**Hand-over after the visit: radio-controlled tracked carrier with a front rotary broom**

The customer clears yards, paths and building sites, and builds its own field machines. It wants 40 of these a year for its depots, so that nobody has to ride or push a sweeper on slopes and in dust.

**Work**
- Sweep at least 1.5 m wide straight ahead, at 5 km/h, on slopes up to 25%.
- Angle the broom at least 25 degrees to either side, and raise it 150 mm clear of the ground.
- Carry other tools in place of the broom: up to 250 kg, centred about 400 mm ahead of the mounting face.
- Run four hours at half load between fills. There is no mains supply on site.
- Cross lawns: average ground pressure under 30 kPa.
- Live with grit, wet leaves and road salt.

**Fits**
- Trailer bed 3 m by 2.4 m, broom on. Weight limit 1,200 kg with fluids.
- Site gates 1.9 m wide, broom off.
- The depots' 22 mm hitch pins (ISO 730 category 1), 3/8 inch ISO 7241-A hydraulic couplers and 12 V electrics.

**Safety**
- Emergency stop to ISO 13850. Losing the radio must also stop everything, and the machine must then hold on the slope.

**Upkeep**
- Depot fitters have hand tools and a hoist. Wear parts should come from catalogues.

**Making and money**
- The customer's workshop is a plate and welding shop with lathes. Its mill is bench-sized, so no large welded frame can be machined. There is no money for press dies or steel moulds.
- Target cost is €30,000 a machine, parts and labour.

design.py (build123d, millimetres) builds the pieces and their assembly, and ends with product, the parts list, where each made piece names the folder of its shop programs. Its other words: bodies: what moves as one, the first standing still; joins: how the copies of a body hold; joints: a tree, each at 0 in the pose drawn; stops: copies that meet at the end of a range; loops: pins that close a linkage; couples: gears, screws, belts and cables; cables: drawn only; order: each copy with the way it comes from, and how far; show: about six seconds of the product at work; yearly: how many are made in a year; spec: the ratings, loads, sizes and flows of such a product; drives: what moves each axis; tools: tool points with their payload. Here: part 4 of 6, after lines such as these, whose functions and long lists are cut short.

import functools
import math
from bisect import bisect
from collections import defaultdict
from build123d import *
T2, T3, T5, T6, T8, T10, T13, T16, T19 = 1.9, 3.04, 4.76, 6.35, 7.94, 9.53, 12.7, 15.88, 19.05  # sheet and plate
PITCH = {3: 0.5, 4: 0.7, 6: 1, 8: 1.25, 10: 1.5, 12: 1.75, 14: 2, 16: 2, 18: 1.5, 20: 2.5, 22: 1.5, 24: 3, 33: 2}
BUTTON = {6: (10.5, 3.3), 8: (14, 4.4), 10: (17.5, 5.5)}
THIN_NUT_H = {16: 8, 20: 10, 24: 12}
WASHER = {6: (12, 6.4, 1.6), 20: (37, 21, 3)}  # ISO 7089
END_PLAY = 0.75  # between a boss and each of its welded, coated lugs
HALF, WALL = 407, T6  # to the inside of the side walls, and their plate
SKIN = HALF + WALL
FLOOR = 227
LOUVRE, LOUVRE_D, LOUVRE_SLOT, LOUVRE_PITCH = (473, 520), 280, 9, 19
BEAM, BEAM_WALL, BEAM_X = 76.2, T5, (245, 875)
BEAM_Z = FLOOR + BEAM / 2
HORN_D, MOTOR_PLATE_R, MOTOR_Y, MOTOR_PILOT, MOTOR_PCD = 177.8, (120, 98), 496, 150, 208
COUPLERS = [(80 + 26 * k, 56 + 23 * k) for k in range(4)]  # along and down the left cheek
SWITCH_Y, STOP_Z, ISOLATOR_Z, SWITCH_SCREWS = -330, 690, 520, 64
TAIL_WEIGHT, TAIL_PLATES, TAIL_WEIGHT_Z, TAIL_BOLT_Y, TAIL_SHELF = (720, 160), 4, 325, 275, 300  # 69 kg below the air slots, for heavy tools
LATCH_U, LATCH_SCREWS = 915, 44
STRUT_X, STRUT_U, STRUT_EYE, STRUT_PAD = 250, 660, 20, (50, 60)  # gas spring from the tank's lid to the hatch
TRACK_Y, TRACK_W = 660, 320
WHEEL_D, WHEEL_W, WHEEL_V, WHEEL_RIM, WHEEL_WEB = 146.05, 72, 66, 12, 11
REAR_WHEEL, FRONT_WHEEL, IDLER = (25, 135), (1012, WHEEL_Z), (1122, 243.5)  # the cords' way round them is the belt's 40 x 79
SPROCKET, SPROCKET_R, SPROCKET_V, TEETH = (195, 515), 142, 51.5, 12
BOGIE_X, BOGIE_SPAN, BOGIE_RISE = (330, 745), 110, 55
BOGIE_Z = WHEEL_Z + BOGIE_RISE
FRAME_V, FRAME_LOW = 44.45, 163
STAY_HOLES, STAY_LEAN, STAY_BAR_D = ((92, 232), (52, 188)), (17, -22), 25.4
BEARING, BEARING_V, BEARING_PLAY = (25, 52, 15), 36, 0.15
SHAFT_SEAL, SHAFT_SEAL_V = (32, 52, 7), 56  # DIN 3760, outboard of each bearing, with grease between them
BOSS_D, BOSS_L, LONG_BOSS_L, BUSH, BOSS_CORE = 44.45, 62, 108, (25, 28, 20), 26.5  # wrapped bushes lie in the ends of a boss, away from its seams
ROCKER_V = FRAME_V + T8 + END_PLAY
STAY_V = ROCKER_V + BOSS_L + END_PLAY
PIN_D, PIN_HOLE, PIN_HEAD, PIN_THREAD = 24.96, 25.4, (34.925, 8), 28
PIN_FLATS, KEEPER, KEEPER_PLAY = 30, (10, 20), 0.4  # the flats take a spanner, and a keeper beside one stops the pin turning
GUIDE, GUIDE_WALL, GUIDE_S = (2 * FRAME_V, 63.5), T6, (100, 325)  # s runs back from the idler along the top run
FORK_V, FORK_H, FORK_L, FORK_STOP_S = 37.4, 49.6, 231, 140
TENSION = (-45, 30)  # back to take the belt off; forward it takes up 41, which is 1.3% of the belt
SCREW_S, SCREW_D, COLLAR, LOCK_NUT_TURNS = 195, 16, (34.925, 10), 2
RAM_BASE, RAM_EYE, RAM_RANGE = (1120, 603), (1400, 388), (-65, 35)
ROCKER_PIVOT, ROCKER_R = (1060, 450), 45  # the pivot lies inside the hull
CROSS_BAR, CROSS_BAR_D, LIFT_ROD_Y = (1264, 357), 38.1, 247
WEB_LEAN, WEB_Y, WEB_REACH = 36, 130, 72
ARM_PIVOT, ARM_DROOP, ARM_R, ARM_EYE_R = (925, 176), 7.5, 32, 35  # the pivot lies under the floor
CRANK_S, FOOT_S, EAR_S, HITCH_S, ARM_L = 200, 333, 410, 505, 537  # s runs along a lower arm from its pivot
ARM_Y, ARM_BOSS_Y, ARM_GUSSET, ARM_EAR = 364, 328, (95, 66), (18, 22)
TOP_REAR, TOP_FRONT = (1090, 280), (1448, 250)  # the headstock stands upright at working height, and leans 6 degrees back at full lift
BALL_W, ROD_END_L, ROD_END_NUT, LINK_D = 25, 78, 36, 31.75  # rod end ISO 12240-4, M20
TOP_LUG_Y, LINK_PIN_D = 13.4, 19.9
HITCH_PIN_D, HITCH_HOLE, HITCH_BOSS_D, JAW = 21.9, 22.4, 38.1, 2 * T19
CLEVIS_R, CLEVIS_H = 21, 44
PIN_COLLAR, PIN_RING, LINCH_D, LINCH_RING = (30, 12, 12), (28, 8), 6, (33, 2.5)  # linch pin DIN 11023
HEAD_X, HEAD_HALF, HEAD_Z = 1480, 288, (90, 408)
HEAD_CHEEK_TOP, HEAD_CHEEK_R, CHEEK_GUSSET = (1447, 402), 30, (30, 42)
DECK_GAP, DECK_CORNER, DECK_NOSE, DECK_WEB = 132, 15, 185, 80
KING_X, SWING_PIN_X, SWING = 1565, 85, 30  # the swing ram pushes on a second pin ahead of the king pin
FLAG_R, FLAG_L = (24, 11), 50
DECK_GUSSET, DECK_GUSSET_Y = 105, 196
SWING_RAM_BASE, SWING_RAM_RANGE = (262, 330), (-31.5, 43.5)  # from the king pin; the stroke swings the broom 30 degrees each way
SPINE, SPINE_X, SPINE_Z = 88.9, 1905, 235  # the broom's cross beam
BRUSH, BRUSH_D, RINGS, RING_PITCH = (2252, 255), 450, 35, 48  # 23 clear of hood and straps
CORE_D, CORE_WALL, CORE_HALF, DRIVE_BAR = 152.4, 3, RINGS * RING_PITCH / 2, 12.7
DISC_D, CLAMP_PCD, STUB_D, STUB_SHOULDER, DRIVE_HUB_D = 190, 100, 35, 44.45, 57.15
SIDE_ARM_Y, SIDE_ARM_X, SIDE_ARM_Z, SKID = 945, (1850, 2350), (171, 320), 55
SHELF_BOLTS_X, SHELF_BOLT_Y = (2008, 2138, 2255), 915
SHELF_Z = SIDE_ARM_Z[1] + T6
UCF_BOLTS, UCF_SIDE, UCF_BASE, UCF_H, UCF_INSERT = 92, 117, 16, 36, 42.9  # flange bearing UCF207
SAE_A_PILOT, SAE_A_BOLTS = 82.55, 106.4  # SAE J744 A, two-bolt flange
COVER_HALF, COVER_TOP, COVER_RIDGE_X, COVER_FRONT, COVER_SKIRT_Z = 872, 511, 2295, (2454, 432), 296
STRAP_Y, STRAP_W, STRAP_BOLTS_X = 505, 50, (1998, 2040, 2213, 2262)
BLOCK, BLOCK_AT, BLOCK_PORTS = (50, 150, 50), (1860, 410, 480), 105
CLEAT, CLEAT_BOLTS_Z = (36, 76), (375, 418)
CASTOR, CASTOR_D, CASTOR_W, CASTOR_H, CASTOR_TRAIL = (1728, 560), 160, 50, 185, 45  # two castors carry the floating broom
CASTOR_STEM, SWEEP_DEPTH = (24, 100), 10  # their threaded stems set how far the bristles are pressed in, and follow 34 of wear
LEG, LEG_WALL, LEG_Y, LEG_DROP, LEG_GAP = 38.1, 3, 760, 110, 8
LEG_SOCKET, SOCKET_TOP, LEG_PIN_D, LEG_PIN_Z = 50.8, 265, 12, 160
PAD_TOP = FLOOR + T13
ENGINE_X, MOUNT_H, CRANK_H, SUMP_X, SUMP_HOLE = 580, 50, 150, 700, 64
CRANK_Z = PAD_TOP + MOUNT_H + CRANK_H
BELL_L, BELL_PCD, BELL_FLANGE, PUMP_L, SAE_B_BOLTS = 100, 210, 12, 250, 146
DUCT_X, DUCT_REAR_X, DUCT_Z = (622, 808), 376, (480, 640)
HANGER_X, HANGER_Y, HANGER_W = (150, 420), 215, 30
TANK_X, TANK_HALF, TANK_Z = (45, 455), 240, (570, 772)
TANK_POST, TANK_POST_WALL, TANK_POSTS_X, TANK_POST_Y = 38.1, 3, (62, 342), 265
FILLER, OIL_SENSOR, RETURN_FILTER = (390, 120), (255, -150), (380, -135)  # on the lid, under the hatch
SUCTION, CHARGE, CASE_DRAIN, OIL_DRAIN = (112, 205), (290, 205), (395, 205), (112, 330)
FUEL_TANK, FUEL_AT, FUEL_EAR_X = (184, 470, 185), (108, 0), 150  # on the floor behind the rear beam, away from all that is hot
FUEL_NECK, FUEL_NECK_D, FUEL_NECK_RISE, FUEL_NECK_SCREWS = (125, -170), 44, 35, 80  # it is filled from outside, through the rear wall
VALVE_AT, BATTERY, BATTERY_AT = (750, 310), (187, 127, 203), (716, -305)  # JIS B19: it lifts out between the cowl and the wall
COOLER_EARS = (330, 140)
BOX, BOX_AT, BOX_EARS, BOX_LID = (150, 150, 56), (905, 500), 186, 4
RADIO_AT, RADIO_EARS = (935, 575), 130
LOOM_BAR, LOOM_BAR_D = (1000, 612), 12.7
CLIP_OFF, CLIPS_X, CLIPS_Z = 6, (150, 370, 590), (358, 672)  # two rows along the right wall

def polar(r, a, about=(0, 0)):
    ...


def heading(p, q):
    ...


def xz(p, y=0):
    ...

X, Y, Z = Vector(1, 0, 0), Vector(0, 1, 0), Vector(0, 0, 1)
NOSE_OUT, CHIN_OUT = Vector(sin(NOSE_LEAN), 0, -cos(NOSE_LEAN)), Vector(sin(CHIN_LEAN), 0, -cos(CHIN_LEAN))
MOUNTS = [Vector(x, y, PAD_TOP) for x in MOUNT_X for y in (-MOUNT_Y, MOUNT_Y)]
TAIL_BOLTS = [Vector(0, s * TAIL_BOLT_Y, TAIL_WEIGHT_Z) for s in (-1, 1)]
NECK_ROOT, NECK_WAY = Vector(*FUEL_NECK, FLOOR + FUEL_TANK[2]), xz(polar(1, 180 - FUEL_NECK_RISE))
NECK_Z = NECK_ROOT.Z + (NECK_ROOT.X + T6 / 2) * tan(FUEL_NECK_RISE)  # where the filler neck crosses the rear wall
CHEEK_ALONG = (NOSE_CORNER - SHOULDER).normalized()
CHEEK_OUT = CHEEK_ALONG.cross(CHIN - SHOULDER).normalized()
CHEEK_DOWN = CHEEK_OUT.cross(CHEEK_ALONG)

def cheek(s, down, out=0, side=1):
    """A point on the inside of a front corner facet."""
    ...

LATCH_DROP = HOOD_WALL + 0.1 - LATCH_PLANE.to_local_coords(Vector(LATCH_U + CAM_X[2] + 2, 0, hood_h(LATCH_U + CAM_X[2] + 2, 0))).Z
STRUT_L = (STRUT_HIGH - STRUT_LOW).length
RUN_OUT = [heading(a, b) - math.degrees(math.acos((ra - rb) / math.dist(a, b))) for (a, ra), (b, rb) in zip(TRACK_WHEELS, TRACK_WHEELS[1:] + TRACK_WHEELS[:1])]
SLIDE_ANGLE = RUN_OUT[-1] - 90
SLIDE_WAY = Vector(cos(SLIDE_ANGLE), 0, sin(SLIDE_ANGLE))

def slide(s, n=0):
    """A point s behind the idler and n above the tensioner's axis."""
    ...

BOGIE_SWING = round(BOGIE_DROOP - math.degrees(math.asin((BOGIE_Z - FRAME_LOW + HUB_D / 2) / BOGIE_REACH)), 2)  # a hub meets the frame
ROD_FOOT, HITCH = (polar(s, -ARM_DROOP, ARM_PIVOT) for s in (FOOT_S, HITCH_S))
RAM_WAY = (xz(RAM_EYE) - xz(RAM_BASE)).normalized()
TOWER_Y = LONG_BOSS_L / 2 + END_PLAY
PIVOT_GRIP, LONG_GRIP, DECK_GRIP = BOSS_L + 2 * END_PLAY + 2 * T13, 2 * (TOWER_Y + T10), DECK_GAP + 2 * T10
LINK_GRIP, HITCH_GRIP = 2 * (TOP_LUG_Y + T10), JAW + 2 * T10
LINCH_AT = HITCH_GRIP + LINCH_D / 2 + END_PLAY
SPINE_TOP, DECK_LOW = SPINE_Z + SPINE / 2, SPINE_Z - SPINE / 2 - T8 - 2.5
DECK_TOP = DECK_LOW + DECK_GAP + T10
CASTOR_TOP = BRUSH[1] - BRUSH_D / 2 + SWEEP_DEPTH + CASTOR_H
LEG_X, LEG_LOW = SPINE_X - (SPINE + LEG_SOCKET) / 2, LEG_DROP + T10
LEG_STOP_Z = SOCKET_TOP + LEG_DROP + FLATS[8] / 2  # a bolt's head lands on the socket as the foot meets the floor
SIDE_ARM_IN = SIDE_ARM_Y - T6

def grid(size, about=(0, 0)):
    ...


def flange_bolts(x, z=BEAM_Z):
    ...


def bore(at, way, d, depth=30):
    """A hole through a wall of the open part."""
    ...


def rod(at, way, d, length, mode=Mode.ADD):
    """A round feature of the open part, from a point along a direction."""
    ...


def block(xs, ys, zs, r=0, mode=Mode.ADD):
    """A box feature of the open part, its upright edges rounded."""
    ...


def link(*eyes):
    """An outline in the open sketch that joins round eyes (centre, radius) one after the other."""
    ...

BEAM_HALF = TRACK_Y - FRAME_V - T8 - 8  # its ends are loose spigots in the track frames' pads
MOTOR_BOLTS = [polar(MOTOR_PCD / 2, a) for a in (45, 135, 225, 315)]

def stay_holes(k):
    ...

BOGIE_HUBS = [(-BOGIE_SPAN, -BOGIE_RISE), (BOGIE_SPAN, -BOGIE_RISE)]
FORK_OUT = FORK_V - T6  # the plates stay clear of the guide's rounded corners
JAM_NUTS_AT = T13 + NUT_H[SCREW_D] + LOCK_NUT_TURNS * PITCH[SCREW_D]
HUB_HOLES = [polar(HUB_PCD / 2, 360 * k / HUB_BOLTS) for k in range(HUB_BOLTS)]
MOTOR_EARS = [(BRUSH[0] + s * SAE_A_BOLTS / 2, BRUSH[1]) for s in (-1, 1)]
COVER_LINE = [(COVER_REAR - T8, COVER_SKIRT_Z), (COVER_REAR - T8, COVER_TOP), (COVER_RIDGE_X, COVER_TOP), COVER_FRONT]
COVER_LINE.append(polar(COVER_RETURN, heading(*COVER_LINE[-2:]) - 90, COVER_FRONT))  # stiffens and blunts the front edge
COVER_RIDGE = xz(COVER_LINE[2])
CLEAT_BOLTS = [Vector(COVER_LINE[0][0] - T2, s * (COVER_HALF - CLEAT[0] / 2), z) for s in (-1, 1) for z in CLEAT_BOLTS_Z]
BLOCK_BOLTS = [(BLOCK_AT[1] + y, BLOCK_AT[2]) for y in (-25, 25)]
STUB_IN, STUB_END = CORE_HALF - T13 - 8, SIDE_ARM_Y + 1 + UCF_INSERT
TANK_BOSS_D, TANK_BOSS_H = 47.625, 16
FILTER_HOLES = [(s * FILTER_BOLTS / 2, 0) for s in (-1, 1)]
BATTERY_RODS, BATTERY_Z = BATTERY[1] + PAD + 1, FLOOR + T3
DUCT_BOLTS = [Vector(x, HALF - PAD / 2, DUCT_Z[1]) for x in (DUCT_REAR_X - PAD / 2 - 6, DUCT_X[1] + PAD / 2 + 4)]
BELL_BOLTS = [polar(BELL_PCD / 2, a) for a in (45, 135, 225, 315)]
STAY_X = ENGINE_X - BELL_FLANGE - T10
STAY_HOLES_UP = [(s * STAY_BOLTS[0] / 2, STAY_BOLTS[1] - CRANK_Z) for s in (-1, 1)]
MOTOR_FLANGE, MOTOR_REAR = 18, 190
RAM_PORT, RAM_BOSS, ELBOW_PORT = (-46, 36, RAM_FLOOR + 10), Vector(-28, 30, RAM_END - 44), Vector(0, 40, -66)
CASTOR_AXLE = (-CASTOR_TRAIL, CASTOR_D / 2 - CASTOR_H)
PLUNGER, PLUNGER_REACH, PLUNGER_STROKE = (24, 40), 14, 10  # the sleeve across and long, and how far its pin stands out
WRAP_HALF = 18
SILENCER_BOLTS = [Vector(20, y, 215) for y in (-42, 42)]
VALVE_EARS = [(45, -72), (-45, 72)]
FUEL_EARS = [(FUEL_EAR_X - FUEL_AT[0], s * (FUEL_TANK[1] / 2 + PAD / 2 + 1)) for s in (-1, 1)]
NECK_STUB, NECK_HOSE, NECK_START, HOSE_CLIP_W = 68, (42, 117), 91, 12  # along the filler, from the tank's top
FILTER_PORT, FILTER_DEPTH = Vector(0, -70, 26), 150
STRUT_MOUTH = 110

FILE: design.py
def make_strut_tube():
    with BuildPart() as part:
        rod((0, 0, STRUT_MOUTH), Z, 18, STRUT_L - 30 - STRUT_MOUTH)
        rod((0, 0, STRUT_L - 6), -Z, 7.9, 26)
        rod((0, -4, STRUT_L), Y, 16, 8)
        rod((0, 0, STRUT_MOUTH), Z, 8, 25, Mode.SUBTRACT)
        rod((0, 0, STRUT_MOUTH + 25), Z, 15, STRUT_L - 62 - STRUT_MOUTH, Mode.SUBTRACT)
        bore(Vector(0, 0, STRUT_L), Y, 8)
    return part.part


def make_latch_body():
    with BuildPart() as part:
        with BuildSketch():
            link(((0, -LATCH_SCREWS / 2), 8), ((0, 0), 15), ((0, LATCH_SCREWS / 2), 8))
        extrude(amount=11)
        rod((0, 0, 3 - LATCH_DROP), Z, 18, LATCH_DROP + 15)
        bore(Vector(), Z, 10.1, 60)
        for s in (-1, 1):
            rod((0, s * LATCH_SCREWS / 2, 0), Z, 6, 9, Mode.SUBTRACT)
    return part.part


def make_latch_handle():
    with BuildPart() as part:
        rod((0, 0, -LATCH_DROP), Z, 10, LATCH_DROP + 20)
        rod((0, 0, -LATCH_DROP), Z, 16, 2.9)
        block((-4.5, 4.5), (-4.5, 4.5), (-LATCH_DROP - T3 + 0.2, -LATCH_DROP))
        rod((0, 0, 18.1), Z, 20, 24)
        rod((0, -34, 43), Y, 11, 68)
        rod((0, 0, -LATCH_DROP - T3), Z, 6, 13, Mode.SUBTRACT)
    return part.part


# ================================================================ where each copy stands, what holds it, and in which order it comes
PLACES, BODIES, JOINS, JOINTS, STOPS, COUPLES, LOOPS, DRIVES = defaultdict(list), {"hull": []}, [], [], [], [], [], []
FASTENERS, ROLLING = {}, []
SIDES = {-1: "right", 1: "left"}


def xyz(v):
    return [round(c, 4) for c in v]


def put(piece, place, body="hull"):
    """Adds a copy and gives its name."""
    PLACES[piece].append(place.location if isinstance(place, Plane) else place)
    name = f"{piece}-{len(PLACES[piece])}"
    BODIES.setdefault(body, []).append(name)
    return name


def on(at, way, x_dir=None):
    """A piece stands at a point with its z along a direction."""
    return Plane(Vector(at), x_dir=x_dir, z_dir=way)


def upright(y0, y1, at=(0, 0), turn=0):
    """A plate that is sketched in (x, z) stands between two values of y."""
    return Plane(xz(at, max(y0, y1)), x_dir=xz(polar(1, turn)), z_dir=-Y)


def step(copies, way, travel=60):
    return {"put": [copies] if isinstance(copies, str) else list(copies), "from": xyz(way), "travel": travel}


def group(name, steps):
    return {"group": name, "steps": steps}


def join(kind, copy, *others):
    JOINS.extend([copy, other, kind] for other in others)


def weld(copy, *others):
    """MIG fillet welds."""
    join("weld", copy, *others)
    return copy


def fastener(kind, d, length, at, way, body="hull"):
    """A standard part bears on a point; way leads out of the work. Screws in tapped metal are set with medium threadlocker."""
    standard = {"Bolt": "ISO4017", "Screw": "ISO7380" if d in BUTTON else "ISO7045",
                "Lock nut": "ISO10511", "Nut": "ISO4032", "Thin nut": "ISO4035", "Dome nut": "DIN1587", "Clinch nut": "CLINCH", "Washer": "ISO7089"}[kind]
    size = f"M{d}x{length}" if length else f"M{d}"
    FASTENERS[f"{kind} {size}"] = {"bought": f"{standard} {size}"}
    return put(f"{kind} {size}", on(at, way), body)


def by_way_of(copies, *moves):
    """A step with several straight moves, from the place outward."""
    return {"put": copies, "path": [xyz(move) for move in moves]}


def screws(kind, d, length, points, way, body="hull", then=None):
    """The step that puts a set of like fasteners; then leads on out of a tight place."""
    copies, clear = [fastener(kind, d, length, at, way, body) for at in points], length + 1 if length else 1.5 * d + 1
    return by_way_of(copies, way * clear, *then) if then else step(copies, way, clear + 5)


def bolted(d, length, points, way, grip, body="hull", kind="Bolt", nut="Lock nut"):
    """Bolts through a stack, and their nuts."""
    return [screws(kind, d, length, points, way, body), step([fastener(nut, d, 0, at - way * grip, -way, body) for at in points], -way, length - grip + 3)]


def hinge(name, carrier, at, axis=-Y, moves=None, **more):
    JOINTS.append({"name": name, "type": "hinge", "on": carrier, "moves": moves or name, "at": xyz(at), "axis": xyz(axis), **more})


def bush(boss, at, way, body):
    """A bush is pressed in until it is flush with the boss's end."""
    copy = put("Bush", on(at, -way), body)
    join("press", copy, boss)
    return step(copy, way, BUSH[2] + 5)


PIN_SIZES = {"Long pin": (LONG_GRIP, 20), "Deck pin": (DECK_GRIP, 20), "Pivot pin": (PIVOT_GRIP, 20), "Link pin": (LINK_GRIP, 16)}
SWING_RAM_FOOT = Vector(KING_X + SWING_RAM_BASE[0], SWING_RAM_BASE[1], SPINE_Z)
PINS = {  # the piece, where its head bears, which way is out there, on which side its keeper lies, and the body
    "rocker": ("Long pin", xz(ROCKER_PIVOT, LONG_GRIP / 2), Y, X, "hull"),
    "ram base": ("Long pin", xz(RAM_BASE, LONG_GRIP / 2), Y, -Z, "hull"),
    "top rear": ("Link pin", xz(TOP_REAR, LINK_GRIP / 2), Y, -X, "hull"),
    "top front": ("Link pin", xz(TOP_FRONT, LINK_GRIP / 2), Y, xz(polar(1, -50)), "headstock"),
    "king": ("Deck pin", Vector(KING_X, 0, DECK_TOP), Z, Y, "headstock"),
    "swing eye": ("Deck pin", Vector(KING_X + SWING_PIN_X, 0, DECK_TOP), Z, -Y, "headstock"),
    "swing base": ("Link pin", SWING_RAM_FOOT + Z * LINK_GRIP / 2, Z, X, "broom"),
    **{("arm", s): ("Pivot pin", xz(ARM_PIVOT, s * (ARM_BOSS_Y - END_PLAY - T13)), -Y * s, -X, "hull") for s in SIDES}}


def keeper(pin, lug):
    _, at, way, side, body = PINS[pin]
    return step(weld(put("Pin keeper", on(at + side * (PIN_FLATS / 2 + KEEPER_PLAY), way, side), body), lug), way, 20)


def pinned(pin):
    """A headed pin goes in, and takes its nut."""
    piece, at, way, side, body = PINS[pin]
    grip, thread = PIN_SIZES[piece]
    return [step(put(piece, on(at, -way, side), body), way, grip + PIN_THREAD + 5), screws("Lock nut", thread, 0, [at - way * (grip + 0.3)], -way, body)]


def hitch_keeper(mid, way, lug, body):
    return step(weld(put("Pin keeper", on(mid + way * HITCH_GRIP / 2 + Z * (PIN_COLLAR[2] + KEEPER_PLAY), way, Z), body), lug), way, 20)


def hitched(mid, way, body):
    """A hitch pin goes through a jaw from the side named, and takes its linch pin from above."""
    plane = on(mid + way * HITCH_GRIP / 2, -way, Z.cross(-way))
    pin, linch = put("Hitch pin", plane, body), [put(piece, plane.offset(LINCH_AT), body) for piece in ("Linch pin", "Linch ring")]
    join("snap", linch[1], pin)
    return [step(pin, way, LINCH_AT + 20), step(linch, Z, 45)]


def flagged(pin):
    """A deck pin, with the flag over its head."""
    _, at, way, side, body = PINS[pin]
    return [*pinned(pin), step(put("Pin flag", on(at, way, side), body), way, 20), screws("Bolt", 8, 16, [at + side * FLAG_L + way * T6], way, body)]


# ---------------------------------------------------------------- the welded hull
WALL_PAD_Y = T13 - HALF
COOLER_PLANE, BOX_PLANE = (on(xz(p, WALL_PAD_Y), Y, -X) for p in (LOUVRE, BOX_AT))
RADIO_PLANE = on(xz(RADIO_AT, -WALL_PAD_Y), -Y, X)
WALL_BOLTS = {"cooler": [xz(p, WALL_PAD_Y) for p in grid(COOLER_EARS, LOUVRE)],
              "box": [xz(BOX_AT, WALL_PAD_Y) + X * s * BOX_EARS / 2 for s in (-1, 1)],
              "radio": [xz(RADIO_AT, -WALL_PAD_Y) + X * s * RADIO_EARS / 2 for s in (-1, 1)]}
FLOOR_BOLTS = {"valves": [Vector(VALVE_AT[0] + x, VALVE_AT[1] + y, PAD_TOP) for x, y in VALVE_EARS],
               "fuel": [Vector(FUEL_AT[0] + x, FUEL_AT[1] + y, PAD_TOP) for x, y in FUEL_EARS],
               "battery": [Vector(BATTERY_AT[0], BATTERY_AT[1] + s * BATTERY_RODS / 2, PAD_TOP) for s in (-1, 1)]}
TANK_BOLTS = [Vector(x, s * TANK_POST_Y, TANK_Z[0] - T6) for x in TANK_POSTS_X for s in (-1, 1)]
PAD_Y = TRACK_Y - FRAME_V - T8 - T16  # where beam flange and frame pad meet

def hull():
    belly = put("Belly", Location())
    steps = [step(belly, Z)]
    towers = [weld(put("Lift tower", upright(side * TOWER_Y, side * (TOWER_Y + T10))), belly) for side in (-1, 1)]
    steps += [step(tower, Vector(-1, 0, 2).normalized(), 500) for tower in towers]
    lugs = [put("Arm lug", upright(side * y, side * (y + T13))) for side in (-1, 1) for y in (ARM_BOSS_Y - END_PLAY - T13, ARM_BOSS_Y + BOSS_L + END_PLAY)]
    lugs += [put("Chin lug", upright(side * TOP_LUG_Y, side * (TOP_LUG_Y + T10))) for side in (-1, 1)]
    steps += [step(weld(lug, belly), Vector(1, 0, -1).normalized(), 200) for lug in lugs]
    steps += [keeper("rocker", towers[1]), keeper("ram base", towers[1]), keeper(("arm", -1), lugs[0]), keeper(("arm", 1), lugs[2]), keeper("top rear", lugs[5])]
    shelf = put("Weight shelf", Pos(-T6 - TAIL_PLATES * T19 / 2, 0, TAIL_WEIGHT_Z - TAIL_WEIGHT[1] / 2 - T6))
    steps += [step([weld(put("Tapped pad", on(at, X, Y)), belly) for at in TAIL_BOLTS], X), step(weld(shelf, belly), -X, 100)]
    pads = [put("Tapped pad", Pos(at - Z * T13)) for bolts in FLOOR_BOLTS.values() for at in bolts] + [put("Engine pad", Pos(at - Z * T13)) for at in MOUNTS]
    pads.append(put("Battery tray", Pos(*BATTERY_AT, BATTERY_Z)))
    posts = [put("Tank post", Pos(at.X, at.Y, FLOOR)) for at in TANK_BOLTS]
    steps += [step([weld(copy, belly) for copy in pads + posts], Z, 450),
              step([weld(put("Tapped pad", Pos(at - Z * T13)), post) for at, post in zip(TANK_BOLTS, posts)], Z)]
    walls = {side: weld(put(f"{SIDES[side].title()} side", Location()), belly) for side in (-1, 1)}
    steps += [step(wall, Y * side, 300) for side, wall in walls.items()]
    for side, wall in walls.items():
        fittings = [put("Tapped pad", on(at, Y * side, X)) for bolts in WALL_BOLTS.values() for at in bolts if at.Y * side > 0]
        if side > 0:
            fittings += [put("Tapped pad", Pos(at - Z * T13)) for at in DUCT_BOLTS]
        else:
            fittings += [put("Cable clip", on((x, -HALF, z), Y, X)) for x in CLIPS_X for z in CLIPS_Z]
        steps.append(step([weld(copy, wall) for copy in fittings], -Y * side, 40))
    steps.append(step(weld(put("Loom bar", on(xz(LOOM_BAR, -HALF), Y)), *walls.values()), Z, 200))
    beams = [weld(put("Cross beam", on((x, -BEAM_HALF, BEAM_Z), Y, X)), belly, *walls.values()) for x in BEAM_X]
    steps.append(step(beams, Y, 1100))
    for side, wall in walls.items():
        horn = weld(put("Motor horn", on(xz(SPROCKET, side * SKIN), Y * side)), wall)
        steps += [step(horn, Y * side, 250), step(weld(put("Motor plate", upright(side * MOTOR_Y, side * (MOTOR_Y - T13), SPROCKET)), horn, beams[0]), Y * side, 150),
                  step([weld(put("Beam flange", upright(side * PAD_Y, side * (PAD_Y - T13), (x, BEAM_Z))), beam) for x, beam in zip(BEAM_X, beams)], Y * side)]
    return steps, walls


# ---------------------------------------------------------------- a track unit
def wheel_set(hub, centre, side, carrier, name):
    """Axle, bearings, circlips and seals in a hub; gives those steps, and the later ones for the outer and the inner wheel."""
    mid, closing, wheels = xz(centre, side * TRACK_Y), [], []
    axle = put("Axle", on(mid, Y), name)
    spindle = [step(axle, Y)]
    for way in (Y * side, -Y * side):
        outer, inner = put("Bearing outer ring", on(mid + way * BEARING_V, way), carrier), put("Bearing inner ring", on(mid + way * BEARING_V, way), name)
        clip = put("Circlip", on(mid + way * (BEARING_V + BEARING[2] + BEARING_PLAY + 0.05), way), carrier)
        seal = put("Shaft seal", on(mid + way * SHAFT_SEAL_V, way), carrier)
        join("press", inner, axle)
        join("glue", outer, hub)  # anaerobic retaining compound for gaps to 0.25, medium strength
        join("snap", clip, hub)
        join("press", seal, hub)
        spindle.append(step([outer, inner], way, 80))
        closing += [step(clip, way, 60), step(seal, way, 55)]
        wheel = put("Wheel", on(mid + way * WHEEL_V, way), name)
        web = mid + way * (WHEEL_V + WHEEL_WEB)
        wheels.append([step(wheel, way, 100), step(fastener("Washer", 20, 0, web, way, name), way, 70), screws("Lock nut", 20, 0, [web + way * WASHER[20][2]], way, name)])
    hinge(name, carrier, mid, Y)
    ROLLING.append((side, name, wheel))
    return [group(f"{name} axle", spindle), step(f"@{name} axle", Y * side, 180), *closing], [wheels]


def bogie(side, k, plate):
    name, mid = f"{SIDES[side]} {('rear', 'front')[k]} bogie", xz((BOGIE_X[k], BOGIE_Z), side * TRACK_Y)
    centres = [(BOGIE_X[k] + x, BOGIE_Z + z) for x, z in BOGIE_HUBS]
    hubs = [put("Wheel hub", on(xz(c, mid.Y), Y), name) for c in centres]
    steps, bushes, wheels = [], [], []
    for way in (Y, -Y):
        rocker = weld(put("Bogie plate", upright(mid.Y + way.Y * ROCKER_V, mid.Y + way.Y * (ROCKER_V + T8), (BOGIE_X[k], BOGIE_Z)), name), *hubs)
        boss = weld(put("Pivot boss", on(mid + way * ROCKER_V, way), name), rocker)
        steps += [step(rocker, way, 30), step(boss, way, 30)] + ([step(hubs, -way, 40)] if way == Y else [])
        bushes.append(bush(boss, mid + way * (ROCKER_V + BOSS_L), way, name))
    steps += bushes
    for i, (hub, centre) in enumerate(zip(hubs, centres)):
        bearings, later = wheel_set(hub, centre, side, name, f"{SIDES[side]} wheel {2 + 2 * k + i}")
        steps, wheels = steps + bearings, wheels + later
    hinge(name, "hull", mid, range=[-BOGIE_SWING, BOGIE_SWING], holds_by="load")
    STOPS.extend({"joint": name, "at": a, "between": [hub, plate]} for a, hub in zip((-BOGIE_SWING, BOGIE_SWING), hubs))
    return [group(name, steps), step("@" + name, -Z, 150), step(put("Bogie pin", on(mid, Y)), Y * side, 300)], wheels


def tensioner(side, guide, bulkhead):
    name, y = f"{SIDES[side]} tensioner", side * TRACK_Y
    screw_body, back = f"{SIDES[side]} tension screw", -SLIDE_WAY
    hub = put("Wheel hub", on(xz(IDLER, y), Y), name)
    forks = [weld(put("Fork plate", upright(y + s * FORK_OUT, y + s * (FORK_OUT - T10), IDLER, SLIDE_ANGLE), name), hub) for s in (-1, 1)]
    shoes = [weld(put("Fork shoe", upright(y + s * FORK_OUT, y + s * FORK_V, IDLER, SLIDE_ANGLE), name), fork) for s, fork in zip((-1, 1), forks)]
    nut = weld(put("Tension nut", on(xz(slide(FORK_L), y), back, Y), name), *forks)
    bearings, wheels = wheel_set(hub, IDLER, side, name, f"{SIDES[side]} idler")
    seat_at = xz(slide(GUIDE_S[1]), y)
    screw = put("Tension screw", on(seat_at, back), screw_body)
    lock_body, pitch = f"{SIDES[side]} tension lock", PITCH[SCREW_D]
    lock = fastener("Nut", SCREW_D, 0, seat_at + back * T13, back, lock_body)
    jam = [fastener("Thin nut", SCREW_D, 0, seat_at + back * (JAM_NUTS_AT + k * THIN_NUT_H[SCREW_D]), back, screw_body) for k in (0, 1)]
    steps = [step(screw, SLIDE_WAY, 290), *[step(copy, back, 45) for copy in (lock, *jam)],
             group(name, [step(hub, Y), step(forks, back), step(shoes[0], -Y), step(shoes[1], Y), step(nut, back), *bearings]), step("@" + name, SLIDE_WAY, 180),
             *bolted(12, 120, [xz(slide(FORK_STOP_S), y + side * (FRAME_V + T8))], Y * side, 2 * (FRAME_V + T8))]
    stop_bolt, slack = steps[-2]["put"][0], {lock_body: 360 * LOCK_NUT_TURNS}
    JOINTS.append({"name": name, "type": "slide", "on": "hull", "moves": name, "at": xyz(xz(IDLER, y)), "axis": xyz(SLIDE_WAY), "range": list(TENSION), "after": slack})
    hinge(screw_body, "hull", seat_at, back, range=[t * 360 / pitch for t in TENSION], after=slack, holds_by=[lock, bulkhead])
    JOINTS.append({"name": lock_body, "type": "screw", "on": screw_body, "moves": lock_body, "at": xyz(seat_at), "axis": xyz(back), "pitch": pitch, "range": [0, slack[lock_body]]})
    STOPS.extend({"joint": lock_body, "at": a, "between": [lock, other]} for a, other in ((0, bulkhead), (slack[lock_body], jam[0])))
    COUPLES.append({"follows": name, "drive": screw_body, "ratio": pitch / 360, "between": [nut, screw]})
    STOPS.extend({"joint": name, "at": t, "between": [forks[0], stop_bolt]} for t in TENSION)
    return steps, wheels


def track(side, wall):
    label, y, out = SIDES[side], side * TRACK_Y, Y * side
    drive = f"{label} track"
    # motor and sprocket, on the hull
    turned_to = xz(polar(1, RUN_OUT[-1]))
    hub_plane = lambda v, way=out: on(xz(SPROCKET, y) + out * v, way, turned_to)
    motor = put("Wheel motor", on(xz(SPROCKET, side * MOTOR_Y), out, -X * side))
    output = put("Wheel motor hub", hub_plane(MOTOR_Y - TRACK_Y), drive)
    discs = [put("Sprocket disc", hub_plane(s * SPROCKET_V, -out * s), drive) for s in (-1, 1)]
    steps = [step([motor, output], out, 330), screws("Bolt", 12, 30, [xz(SPROCKET, side * (MOTOR_Y + MOTOR_FLANGE)) + xz(p) for p in MOTOR_BOLTS], out),
             step(discs[0], out, 100), step(discs[1], out), screws("Bolt", 14, 120, [hub_plane(SPROCKET_V).from_local_coords(p) for p in HUB_HOLES], out, drive)]
    hinge(drive, "hull", xz(SPROCKET, y), Y)
    # 315 cm3, no gearing, 80% of its theoretical torque: rated at 160 bar, peak at the pump's 200 bar relief; 32 L/min
    DRIVES.append({"joint": drive, "by": [motor, output], "rated": 640, "peak": 800, "speed": 600, "brake": True})
    # the welded frame
    plates = [put("Frame plate", upright(y + s * FRAME_V, y + s * (FRAME_V + T8))) for s in (-side, side)]
    hubs = [weld(put("Wheel hub", on(xz(c, y), Y)), *plates) for c in (REAR_WHEEL, FRONT_WHEEL)]
    stay_bars = [weld(put("Stay bar", on(xz(c, y), Y)), *plates) for k in (0, 1) for c in stay_holes(k)]
    guide = weld(put("Tension guide", on(xz(slide(GUIDE_S[0]), y), -SLIDE_WAY, Y)), *plates)
    bulkhead = weld(put("Tension bulkhead", on(xz(slide(GUIDE_S[1]), y), -SLIDE_WAY, Y)), guide)
    pads = [weld(put("Frame pad", upright(side * PAD_Y, side * (PAD_Y + T16), (x, BEAM_Z))), plates[0]) for x in BEAM_X]
    unit = [step(plates[0], out), step(pads, -out), step(guide, out), step(bulkhead, -SLIDE_WAY), step(hubs + stay_bars, out, 120), step(plates[1], out, 100)]
    wheels = []
    for hub, centre, number in zip(hubs, (REAR_WHEEL, FRONT_WHEEL), (1, 6)):
        bearings, later = wheel_set(hub, centre, side, "hull", f"{label} wheel {number}")
        unit, wheels = unit + bearings, wheels + later
    for part, later in (tensioner(side, guide, bulkhead), bogie(side, 0, plates[0]), bogie(side, 1, plates[0])):
        unit, wheels = unit + part, wheels + later
    for way in (Y, -Y):
        face = y + way.Y * (STAY_V + T10)
        unit += [step([put(("Rear stay", "Front stay")[k], upright(face, face - way.Y * T10, (BOGIE_X[k], BOGIE_Z), -STAY_LEAN[k])) for k in (0, 1)], way),
                 screws("Screw", 10, 25, [xz(c, face) for k in (0, 1) for c in stay_holes(k)], way),
                 screws("Washer", 20, 0, [xz((x, BOGIE_Z), face) for x in BOGIE_X], way),
                 screws("Lock nut", 20, 0, [xz((x, BOGIE_Z), face) + way * WASHER[20][2] for x in BOGIE_X], way)]
    belt = put("Track belt", upright(y, y))
    COUPLES.extend({"follows": name, "drive": drive, "between": [wheel, discs[side < 0]], "belt": belt} for s, name, wheel in ROLLING if s == side)
    steps += [group(f"{label} track unit", unit + [move for _, inner in wheels for move in inner]), step(f"@{label} track unit", out, 400)]
    # Its bolts go in from inside the empty hull, through side wall and motor plate.
    spots = [p for x in BEAM_X for p in flange_bolts(x)]
    plugs = [put("Blanking plug", on(xz(p, side * HALF), out)) for p in spots]
    for plug in plugs:
        join("snap", plug, wall)
    steps += [by_way_of([fastener("Bolt", 12, 25, xz(p, side * (PAD_Y - T13)), -out) for p in spots], -out * (PAD_Y - HALF / 2), Z * 550), step(plugs, -out, 20)]
    return steps + [step(belt, out, 400)] + [move for outer, _ in wheels for move in outer]


# ---------------------------------------------------------------- the lift
RAM_PLANE = on(xz(RAM_BASE), RAM_WAY, Y.cross(RAM_WAY))
ELBOW_PLANE = on(RAM_PLANE.from_local_coords(RAM_BOSS), RAM_WAY, RAM_PLANE.x_dir)


def rod_end(at, toward, ball_body, body):
    """A rod end with its lock nut; its shank points toward the other end of the link."""
    way = (toward - at).normalized()
    plane = on(at, -way, Y.cross(-way))
    pair = [put("Rod end", plane, body), put("Rod end ball", plane, ball_body)]
    return [step(fastener("Thin nut", 20, 0, at + way * (ROD_END_NUT + 10), -way, body), -way, 20), step(pair, -way, 60)]


def rocker():
    body = "rocker"
    plate = put("Lift plate", upright(-T19 / 2, T19 / 2), body)
    boss = weld(put("Long boss", on(xz(ROCKER_PIVOT, -LONG_BOSS_L / 2), Y), body), plate)
    bar = weld(put("Cross bar", on(xz(CROSS_BAR), Y), body), plate)
    steps = [step(plate, Y), step(bar, Y, 320), step(boss, Y, 80)]
    for s in (-1, 1):
        lug = weld(put("Rocker lug", upright(s * T19 / 2, s * 1.5 * T19), body), plate)
        steps.append(step(lug, Y * s))
        for way in (xz(polar(1, a - WEB_LEAN)) for a in (0, 180)):
            up = way.cross(Y * s)
            web = put("Rocker web", on(xz(CROSS_BAR, s * T19 / 2) + way * CROSS_BAR_D / 2 - up * T19 / 2, up, way), body)
            steps.append(step(weld(web, bar, plate), (way + Y * s).normalized(), 100))
    return steps + [hitch_keeper(xz(RAM_EYE), Y, lug, body), *[bush(boss, xz(ROCKER_PIVOT) + way * LONG_BOSS_L / 2, way, body) for way in (Y, -Y)]]


def lower_arm(side):
    """Each arm is a weldment of its own; lift rods and headstock make the two swing as one."""
    body, out, along, up = "lower arms", Y * side, xz(polar(1, -ARM_DROOP)), xz(polar(1, 90 - ARM_DROOP))
    at = lambda s, y, rise=0: xz(ARM_PIVOT, side * y) + along * s + up * rise
    inner = LIFT_ROD_Y - T19 / 2
    root = put("Arm root", upright(side * ARM_Y, side * (ARM_Y + T19), ARM_PIVOT, -ARM_DROOP), body)
    boss = weld(put("Arm boss", on(at(0, ARM_BOSS_Y), out), body), root)
    crank = weld(put("Arm crank", on(at(CRANK_S - T19, (ARM_Y + T19 + inner) / 2), along, Y), body), root)
    web = weld(put("Arm gusset", on(at(CRANK_S - T19, ARM_Y, ARM_R - 14 - side * T10 / 2), up * side, -along), body), root, crank)
    arm = weld(put("Lower arm", upright(side * inner, side * (inner + T19), polar(CRANK_S, -ARM_DROOP, ARM_PIVOT), -ARM_DROOP), body), crank)
    eyes = [weld(put("Hitch boss", on(at(s, LIFT_ROD_Y - JAW / 2 + END_PLAY), out), body), arm) for s in (FOOT_S, HITCH_S)]
    ear = weld(put("Arm ear", on(at(EAR_S, inner, ARM_R - T8), up, -out), body), arm)
    name = f"{SIDES[side]} lower arm"
    return [group(name, [step(root, out), step(boss, -out), step(crank, along), step(web, up), step(arm, along), step(eyes, out), step(ear, -out)]),
            step("@" + name, -Z, 100), *pinned(("arm", side))]


def lift_rod(side):
    name, out = f"{SIDES[side]} lift rod", Y * side
    head, foot = xz(CROSS_BAR, side * LIFT_ROD_Y), xz(ROD_FOOT, side * LIFT_ROD_Y)
    way = (head - foot).normalized()
    bridge = put("Clevis bridge", on(foot + way * CLEVIS_H, way, Y.cross(way)), name)
    cheeks = [weld(put("Clevis cheek", upright(foot.Y + s * JAW / 2, foot.Y + s * HITCH_GRIP / 2, ROD_FOOT, heading(ROD_FOOT, CROSS_BAR) - 90), name), bridge) for s in (-1, 1)]
    shank = weld(put("Lift rod", on(foot + way * (CLEVIS_H + T10), way), name), bridge)
    hinge(name, "rocker", head)
    LOOPS.append({"between": [name, "lower arms"], "at": xyz(foot), "axis": xyz(Y)})
    return [group(name, [step(bridge, way), step(cheeks, -way), step(shank, way), hitch_keeper(foot, -out, cheeks[side < 0], name),
                         *rod_end(head, foot, "rocker", name)]),
            step("@" + name, out, 70), screws("Lock nut", 20, 0, [head + out * BALL_W / 2], out, "rocker")]


def lift():
    ram = [put("Ram barrel", RAM_PLANE, "ram"), put("Ram rod", RAM_PLANE, "ram rod")]
    rear, front = xz(TOP_REAR), xz(TOP_FRONT)
    top_link = [step(put("Top link", on((rear + front) / 2, front - rear), "top link"), X),
                *rod_end(rear, front, "hull", "top link"), *rod_end(front, rear, "headstock", "top link")]
    steps = [group("rocker", rocker()), step("@rocker", Vector(1, 0, 1).normalized(), 400), *pinned("rocker"),
             step(ram, Z, 300), *pinned("ram base"), *hitched(xz(RAM_EYE), Y, "rocker"), step(put("Ram elbow", ELBOW_PLANE, "ram"), Y, 20)]
    for s in (-1, 1):
        steps += lift_rod(s) + lower_arm(s) + hitched(xz(ROD_FOOT, s * LIFT_ROD_Y), -Y * s, f"{SIDES[s]} lift rod")
    steps += [group("top link", top_link), step("@top link", CHIN_OUT, 100), *pinned("top rear")]
    for name, pivot in (("ram", RAM_BASE), ("rocker", ROCKER_PIVOT), ("lower arms", ARM_PIVOT), ("top link", TOP_REAR)):
        hinge(name, "hull", xz(pivot))
    hinge("headstock", "lower arms", xz(HITCH))
    JOINTS.append({"name": "lift", "type": "slide", "on": "ram", "moves": "ram rod", "at": xyz(xz(RAM_EYE)), "axis": xyz(-RAM_WAY), "range": [-RAM_RANGE[1], -RAM_RANGE[0]]})
    STOPS.extend({"joint": "lift", "at": -t, "between": ram} for t in RAM_RANGE)
    LOOPS.extend({"between": pair, "at": xyz(xz(p)), "axis": xyz(Y)} for pair, p in ((["ram rod", "rocker"], RAM_EYE), (["top link", "headstock"], TOP_FRONT)))
    # the rod side's 1473 mm2, less 5% for the seals: rated at 160 bar, peak at the 180 bar relief; a load-holding valve is its brake
    DRIVES.append({"joint": "lift", "by": ram, "rated": 22400, "peak": 25200, "speed": 25, "brake": True})
    return steps


# ---------------------------------------------------------------- headstock and broom
BLOCK_PLANE = on(BLOCK_AT, Z, X)
BRUSH_MOTOR_PLANE = on(xz(BRUSH, SIDE_ARM_Y), Y, X)
SWING_RAM_WAY = (Vector(KING_X + SWING_PIN_X, 0, SPINE_Z) - SWING_RAM_FOOT).normalized()
SWING_RAM_PLANE = on(SWING_RAM_FOOT, SWING_RAM_WAY, Z.cross(SWING_RAM_WAY))
WRAPPED = [on((x, y, DECK_TOP + WRAP_HALF), Vector(*polar(1, a)), Vector(*polar(1, a + 90))) for x, y, a in ((1607, 178, 100), (1636, 112, 55))]


def headstock():
    body, front = "headstock", HEAD_X + T10
    plate = put("Head plate", on((HEAD_X, 0, sum(HEAD_Z) / 2), X, Y), body)
    decks = [weld(put("Swing deck", Pos(KING_X, 0, z - T10), body), plate) for z in (DECK_LOW, DECK_TOP)]
    webs = [weld(put("Deck web", upright(s * (HEAD_HALF - 7), s * (HEAD_HALF - 7 - T10), (front, DECK_LOW)), body), plate, *decks) for s in (-1, 1)]
    gussets = [weld(put("Deck gusset", upright(s * DECK_GUSSET_Y, s * (DECK_GUSSET_Y + T8), (front, DECK_TOP)), body), plate, decks[1]) for s in (-1, 1)]
    steps, pins = [step(plate, X), step(decks[0], X), step(webs, X), step(decks[1], Z, 100), step(gussets, Z, 100)], []
    for s in (-1, 1):
        cheeks = [weld(put("Head cheek", upright(s * (LIFT_ROD_Y + k * JAW / 2), s * (LIFT_ROD_Y + k * HITCH_GRIP / 2)), body), plate) for k in (-1, 1)]
        corner = Vector(HEAD_X, s * (LIFT_ROD_Y - HITCH_GRIP / 2), HEAD_CHEEK_TOP[1] - 8 - s * T6 / 2)
        lug = weld(put("Head lug", upright(s * TOP_LUG_Y, s * (TOP_LUG_Y + T10)), body), plate)
        steps += [*[step(copy, -X) for copy in cheeks], step(weld(put("Cheek gusset", on(corner, Z * s, -X), body), plate, cheeks[0]), Z), step(lug, -X)]
        steps.append(hitch_keeper(xz(HITCH, s * LIFT_ROD_Y), Y * s, cheeks[1], body))
        pins += hitched(xz(HITCH, s * LIFT_ROD_Y), Y * s, body)
    steps.append(keeper("top front", lug))
    return [group(body, steps), step("@" + body, X, 200), *pins, *pinned("top front")], decks[1]


def brush():
    body, across = "brush", lambda y, way=Y, turn=X: on(xz(BRUSH, y), way, turn)
    core = put("Brush core", across(-CORE_HALF), body)
    bars = [weld(put("Drive bar", on(xz(BRUSH, 2 - CORE_HALF) + X * s * (CORE_D + T6) / 2, Y, X), body), core) for s in (-1, 1)]
    end = weld(put("Drive disc", across(CORE_HALF), body), core)
    hub = weld(put("Drive hub", across(CORE_HALF - 2), body), end)
    plug = weld(put("Core plug", across(-CORE_HALF), body), core)
    stub = weld(put("Brush stub", across(-STUB_IN, -Y), body), plug)
    rings = [put("Bristle ring", across(CORE_HALF - (k + 0.5) * RING_PITCH, Y, X * (-1) ** k), body) for k in range(RINGS)]
    return [step(core, Y), step(bars[0], -X), step(bars[1], X), step(end, Y), step(hub, Y), step(plug, -Y), step(stub, -Y),
            *[step(ring, -Y, 2 * CORE_HALF + 200 - k * RING_PITCH) for k, ring in enumerate(rings)], step(put("Clamp disc", across(-CORE_HALF, -Y), body), -Y, 200),
            screws("Bolt", 10, 20, [xz(polar(CLAMP_PCD / 2, a, BRUSH), -CORE_HALF - T6) for a in (45, 135, 225, 315)], -Y, body)], stub


def castor(side):
    """A swivel castor on its threaded stem, clamped between two nuts."""
    name, head, d = f"{SIDES[side]} castor", Vector(CASTOR[0], side * CASTOR[1], CASTOR_TOP), CASTOR_STEM[0]
    axle, under = head + xz(CASTOR_AXLE), Vector(head.X, head.Y, SPINE_TOP)
    unit = [put("Castor stem", Pos(head), "broom"), put("Castor fork", Pos(head), name), put("Castor wheel", on(axle, Y), f"{name} wheel")]
    hinge(name, "broom", head, Z)
    hinge(f"{name} wheel", name, axle, Y)
    return [group(name, [step(unit, Z), step(fastener("Thin nut", d, 0, under, -Z, "broom"), Z, 70)]), step("@" + name, -Z, 70),
            screws("Nut", d, 0, [under + Z * T13], Z, "broom")]


def parking_leg(side, socket_tube):
    name, out, axis = f"{SIDES[side]} leg", Y * side, lambda z: Vector(LEG_X, side * LEG_Y, z)
    leg = put("Parking leg", Pos(axis(LEG_LOW)), name)
    foot = weld(put("Leg foot", Pos(axis(LEG_DROP)), name), leg)
    stop = bolted(8, 50, [axis(LEG_STOP_Z) + out * LEG / 2], out, LEG, name)
    handle = axis(LEG_PIN_Z) + out * LEG_SOCKET / 2
    sleeve, pin = weld(put("Plunger sleeve", on(handle, out, X), "broom"), socket_tube), put("Plunger pin", on(handle, out, X), f"{name} pin")
    JOINTS.append({"name": f"{name} pin", "type": "slide", "on": "broom", "moves": f"{name} pin", "at": xyz(handle), "axis": xyz(out), "range": [0, PLUNGER_STROKE]})
    STOPS.extend({"joint": f"{name} pin", "at": t, "between": [pin, sleeve]} for t in (0, PLUNGER_STROKE))
    JOINTS.append({"name": name, "type": "slide", "on": "broom", "moves": name, "at": xyz(axis(LEG_PIN_Z)), "axis": xyz(-Z), "range": [-LEG_GAP, LEG_DROP],
                   "after": {f"{name} pin": PLUNGER_STROKE}, "holds_by": [pin, leg]})
    STOPS.extend({"joint": name, "at": t, "between": [copy, socket_tube]} for t, copy in ((-LEG_GAP, foot), (LEG_DROP, stop[0]["put"][0])))
    return [step([sleeve, pin], out), group(name, [step(foot, Z), step(leg, Z)]), {**step("@" + name, -Z, 280), "aside": {pin: xyz(out * PLUNGER_STROKE)}}, *stop]


def broom(deck):
    body = "broom"
    beam = put("Broom beam", on((SPINE_X, -SIDE_ARM_IN, SPINE_Z), Y, X), body)
    tongues = [weld(put("Tongue plate", Pos(KING_X, 0, z), body), beam) for z in (SPINE_Z - SPINE / 2 - T8, SPINE_Z + SPINE / 2)]
    king = Vector(KING_X, 0, SPINE_Z)
    boss = weld(put("King boss", Pos(KING_X, 0, DECK_LOW + END_PLAY), body), *tongues)
    web = weld(put("Tongue web", upright(-T8 / 2, T8 / 2, (KING_X, SPINE_Z)), body), beam, *tongues)
    steps = [step(beam, Z), step(tongues[0], -Z), step(boss, Z), step(web, Z, 100), step(tongues[1], Z)]
    for s in (-1, 1):
        arm = weld(put(f"{SIDES[s].title()} arm", Location(), body), beam)
        steps += [step(arm, Y * s, 100), step(weld(put("Arm doubler", upright(s * SIDE_ARM_Y, s * (SIDE_ARM_Y + T8), (SIDE_ARM_X[0] + 64, 255)), body), arm), Y * s),
                  step(weld(put("Hood strap", Pos(0, s * STRAP_Y, 0), body), beam), X)]
    lugs = [weld(put("Ram lug", Pos(SWING_RAM_FOOT + Z * z), body), beam) for z in (-LINK_GRIP / 2, TOP_LUG_Y)]
    brackets = [weld(put("Castor bracket", Pos(CASTOR[0], s * CASTOR[1], SPINE_TOP), body), beam) for s in SIDES]
    sockets = {s: weld(put("Leg socket", Pos(LEG_X, s * LEG_Y, LEG_LOW + LEG_GAP), body), beam) for s in SIDES}
    steps += [step(lugs, -X), keeper("swing base", lugs[1]), step(brackets, Z), step(sockets.values(), -X)]
    stand_x = BLOCK_AT[0] + BLOCK[0] / 2
    steps += [step(weld(put("Block stand", on((stand_x, 0, 0), X, Y), body), beam), Z),
              *[bush(boss, Vector(KING_X, 0, DECK_LOW + DECK_GAP / 2) + way * (DECK_GAP / 2 - END_PLAY), way, body) for way in (Z, -Z)],
              step(put("Relief block", BLOCK_PLANE, body), -X),
              screws("Bolt", 8, 20, [Vector(stand_x + T8, y, z) for y, z in BLOCK_BOLTS], X, body)]
    for s in SIDES:
        steps += castor(s) + parking_leg(s, sockets[s])
    # the ram that angles it
    ram = [put("Swing barrel", SWING_RAM_PLANE, "swing ram"), put("Swing rod", SWING_RAM_PLANE, "swing rod")]
    steps += [step(ram, Vector(-1, 1, 0).normalized(), 250), *pinned("swing base")]
    hinge("swing", "headstock", king, Z, body)
    hinge("swing ram", body, SWING_RAM_FOOT, Z)
    JOINTS.append({"name": "angle", "type": "slide", "on": "swing ram", "moves": "swing rod", "at": xyz(king + X * SWING_PIN_X), "axis": xyz(SWING_RAM_WAY), "range": list(SWING_RAM_RANGE)})
    STOPS.extend({"joint": "angle", "at": t, "between": ram} for t in SWING_RAM_RANGE)
    LOOPS.append({"between": ["swing rod", "headstock"], "at": xyz(king + X * SWING_PIN_X), "axis": xyz(Z)})
    # the rod side's 942 mm2, less 5% for the seals: rated at 160 bar, peak at the 180 bar relief; its lock valve is its brake
    DRIVES.append({"joint": "angle", "by": ram, "rated": 14300, "peak": 16100, "speed": 25, "brake": True})
    # the brush, between its bearing and its motor
    stack, stub = brush()
    outer = lambda rise: on(xz(BRUSH, -SIDE_ARM_Y - rise), -Y, X)
    corners = lambda rise: [xz(p, -SIDE_ARM_Y - rise) for p in grid((UCF_BOLTS, UCF_BOLTS), BRUSH)]
    motor = [put("Brush motor", BRUSH_MOTOR_PLANE, body), put("Brush motor shaft", BRUSH_MOTOR_PLANE, "brush")]
    insert = put("Brush bearing insert", outer(1), "brush")
    steps += [group("brush", stack), step("@brush", X, 500), step(motor, Y, 80), *bolted(10, 35, [xz(p, SIDE_ARM_IN) for p in MOTOR_EARS], -Y, 14 + T6, body),
              step([put("Brush bearing", outer(0), body), insert], -Y), step([put("Cover spacer", on(at, -Y), body) for at in corners(UCF_BASE)], -Y),
              step(put("Bearing cover", outer(UCF_H), body), -Y), *bolted(12, 60, corners(UCF_H + T3), -Y, UCF_H + T3 + T6, body),
              step(put("Stub cap", outer(STUB_END - SIDE_ARM_Y), "brush"), -Y), screws("Bolt", 8, 20, [xz(BRUSH, -STUB_END - T8)], -Y, "brush")]
    hinge("brush", body, xz(BRUSH))
    # 160 cm3, no gearing, 85% of its theoretical torque: rated at 120 bar, peak at the block's 140 bar relief; 30 L/min
    DRIVES.append({"joint": "brush", "by": motor, "rated": 260, "peak": 300, "speed": 1110})
    # its hood
    hood = put("Broom hood", Pos(COVER_RIDGE), body)
    cover = [step(hood, Z)]
    for s in (-1, 1):
        end = weld(put("Hood end", upright(s * COVER_HALF, s * (COVER_HALF + T3)), body), hood)
        cleat = weld(put("Hood cleat", on((COVER_LINE[0][0], s * (COVER_HALF - CLEAT[0] / 2), sum(CLEAT_BOLTS_Z) / 2), X, Y), body), end)
        cover += [step(end, Y * s), step(weld(put("Hood shelf", on((0, 0, SHELF_Z + (T5 if s < 0 else 0)), Z * s, X), body), end), Y * s), step(cleat, X)]
    cover += bolted(8, 16, CLEAT_BOLTS, -X, T2 + T5, body)
    steps += [group("broom hood", cover), step("@broom hood", Z, 300),
              screws("Bolt", 8, 10, [Vector(x, s * STRAP_Y, COVER_TOP + T2) for x in STRAP_BOLTS_X for s in (-1, 1)], Z, body),
              *bolted(10, 25, [Vector(x, s * SHELF_BOLT_Y, SHELF_Z + T5) for x in SHELF_BOLTS_X for s in (-1, 1)], Z, T5 + T6, body)]
    plugs = [put("Wrapped plug", plane, "headstock") for plane in WRAPPED]
    for plug in plugs:
        join("rests", plug, deck)
    return [group(body, steps), step("@" + body, X, 320), *flagged("king"), *flagged("swing eye"), step(plugs, Z)]


# ---------------------------------------------------------------- power unit, hydraulics and electrics
ENGINE_PLANE = on((ENGINE_X, 0, CRANK_Z), Z, X)
BELL_PLANE, PUMP_PLANE, GEAR_PUMP_PLANE = (on((ENGINE_X - back, 0, CRANK_Z), -X, Z) for back in (0, BELL_L, BELL_L + PUMP_L))
VALVE_PLANE, FUEL_PLANE, BATTERY_PLANE = on((*VALVE_AT, PAD_TOP), Z, X), on((*FUEL_AT, FLOOR), Z, X), on((*BATTERY_AT, BATTERY_Z), Z, X)
STOP_PLANE, ISOLATOR_PLANE = on((-T6, SWITCH_Y, STOP_Z), X, Y), on((0, SWITCH_Y, ISOLATOR_Z), X, Y)
TANK_PORTS = {"Filler cap": on((*FILLER, TANK_Z[1]), Z, X), "Oil sensor": on((*OIL_SENSOR, TANK_Z[1]), Z, -Y), "Suction tee": on((*SUCTION, TANK_Z[0]), -Z, X),
              "Charge elbow": on((*CHARGE, TANK_Z[0]), -Z, X), "Drain elbow": on((*CASE_DRAIN, TANK_Z[0]), -Z, X)}
FILTER_PLANE, OIL_DRAIN_PLANE = on((*RETURN_FILTER, TANK_Z[1] + T13), Z, X), on((*OIL_DRAIN, FLOOR), Z, X)
COUPLER_PLANES = [on(cheek(*spot, WALL + T16), CHEEK_OUT, (CHEEK_DOWN - CHEEK_ALONG * 0.1).normalized()) for spot in COUPLERS]


def local(plane, points):
    return [plane.from_local_coords(p) for p in points]


def oil_tank():
    tub = put("Tank tub", Pos(TANK_X[0], 0, TANK_Z[0]))
    ends = [weld(put("Tank end", upright(s * TANK_HALF, s * (TANK_HALF - T3), (TANK_X[0], TANK_Z[0]))), tub) for s in (-1, 1)]
    lid = weld(put("Tank lid", Pos(0, 0, TANK_Z[1] - T3)), tub, *ends)
    steps = [step(tub, Z), step(ends[0], -Y), step(ends[1], Y), step(lid, Z), step([weld(put("Tank rail", Pos(x, 0, TANK_Z[0] - T6)), tub) for x in TANK_POSTS_X], -Z)]
    pads = [put("Tapped pad", Pos(x, y, TANK_Z[1])) for x, y in ((STRUT_X, 0), *[(x, HANGER_Y) for x in HANGER_X])] + [put("Filter ring", FILTER_PLANE.offset(-T13))]
    steps.append(step([weld(pad, lid) for pad in pads], Z))
    steps += [step(weld(put("Tank boss", plane), lid if plane.z_dir == Z else tub), plane.z_dir) for plane in TANK_PORTS.values()]
    steps += [step(put(name, plane.offset(TANK_BOSS_H)), plane.z_dir, 140) for name, plane in TANK_PORTS.items()]
    steps += [step(put("Return filter", FILTER_PLANE), Z, FILTER_DEPTH + 10), screws("Bolt", 8, 20, local(FILTER_PLANE, [(*p, 10) for p in FILTER_HOLES]), Z)]
    return [group("oil tank", steps), step("@oil tank", Z, 450), screws("Bolt", 8, 16, [at + Z * T6 for at in TANK_BOLTS], Z)]

def fuel_tank():
    tank, hose = put("Fuel tank", FUEL_PLANE), put("Filler hose", on(NECK_ROOT + NECK_WAY * NECK_HOSE[0], NECK_WAY))
    neck = put("Filler neck", Pos(-T6 / 2, FUEL_NECK[1], NECK_Z))
    clips = [put("Hose clip", on(NECK_ROOT + NECK_WAY * s, NECK_WAY, Y)) for s in (NECK_HOSE[0] + 6, NECK_HOSE[1] - 6 - HOSE_CLIP_W)]
    join("press", hose, tank, neck)
    for clip in clips:
        join("clamp", clip, hose)
    return [group("fuel tank", [step(tank, Z), step(hose, NECK_WAY, 40), step(clips, NECK_WAY, 80)]), step("@fuel tank", Z, 550), screws("Bolt", 8, 20, [at + Z * 8 for at in FLOOR_BOLTS["fuel"]], Z),
            step(neck, NECK_WAY, 120), screws("Screw", 6, 10, [Vector(-T6 - 3, FUEL_NECK[1] + s * FUEL_NECK_SCREWS / 2, NECK_Z) for s in (-1, 1)], -X)]


def power_unit():
    engine, seal, silencer = put("Engine", ENGINE_PLANE), put("Duct seal", ENGINE_PLANE), put("Silencer", ENGINE_PLANE)
    join("glue", seal, engine)
    duct = put("Air duct", Location())
    bell_bolts = lambda x, upper: [Vector(x, y, CRANK_Z + z) for y, z in BELL_BOLTS if (z > 0) == upper]
    end = weld(put("Duct end", Plane.YZ.offset(DUCT_X[1]).location), duct)
    return [group("duct", [step(duct, Z), step(end, Z), step(weld(put("Duct lid", Pos(0, 0, DUCT_Z[1])), duct, end), Z)]), by_way_of(["@duct"], -Y * 40, Z * 300),
            screws("Bolt", 8, 12, [at + Z * T3 for at in DUCT_BOLTS], Z),
            group("power unit", [
                step(engine, Z), step(seal, Y, 30), step(put("Bell housing", BELL_PLANE), -X, 130), screws("Bolt", 10, 30, bell_bolts(ENGINE_X - BELL_FLANGE, False), -X),
                step(put("Silencer stay", on((STAY_X, 0, CRANK_Z), X, Y)), Z), screws("Bolt", 10, 40, bell_bolts(STAY_X, True), -X),
                step([put("Engine mount", Pos(at)) for at in MOUNTS], -Z, 25),
                step(silencer, Z, 120), screws("Bolt", 8, 20, local(ENGINE_PLANE, [at + Z * 6 for at in SILENCER_BOLTS]), Z),
                screws("Bolt", 8, 16, [Vector(STAY_X - 6, y, CRANK_Z + z) for y, z in STAY_HOLES_UP], -X),
                step(put("Travel pump", PUMP_PLANE), -X), screws("Bolt", 12, 30, local(PUMP_PLANE, [(0, s * SAE_B_BOLTS / 2, 14) for s in (-1, 1)]), -X),
                step(put("Gear pump", GEAR_PUMP_PLANE), -X), screws("Bolt", 10, 30, local(GEAR_PUMP_PLANE, [(s * SAE_A_BOLTS / 2, 0, 12) for s in (-1, 1)]), -X)]),
            by_way_of(["@power unit"], -Y * 6, Z * 550), screws("Bolt", 10, 30, [at - Z * (T13 + T6) for at in MOUNTS], -Z)]
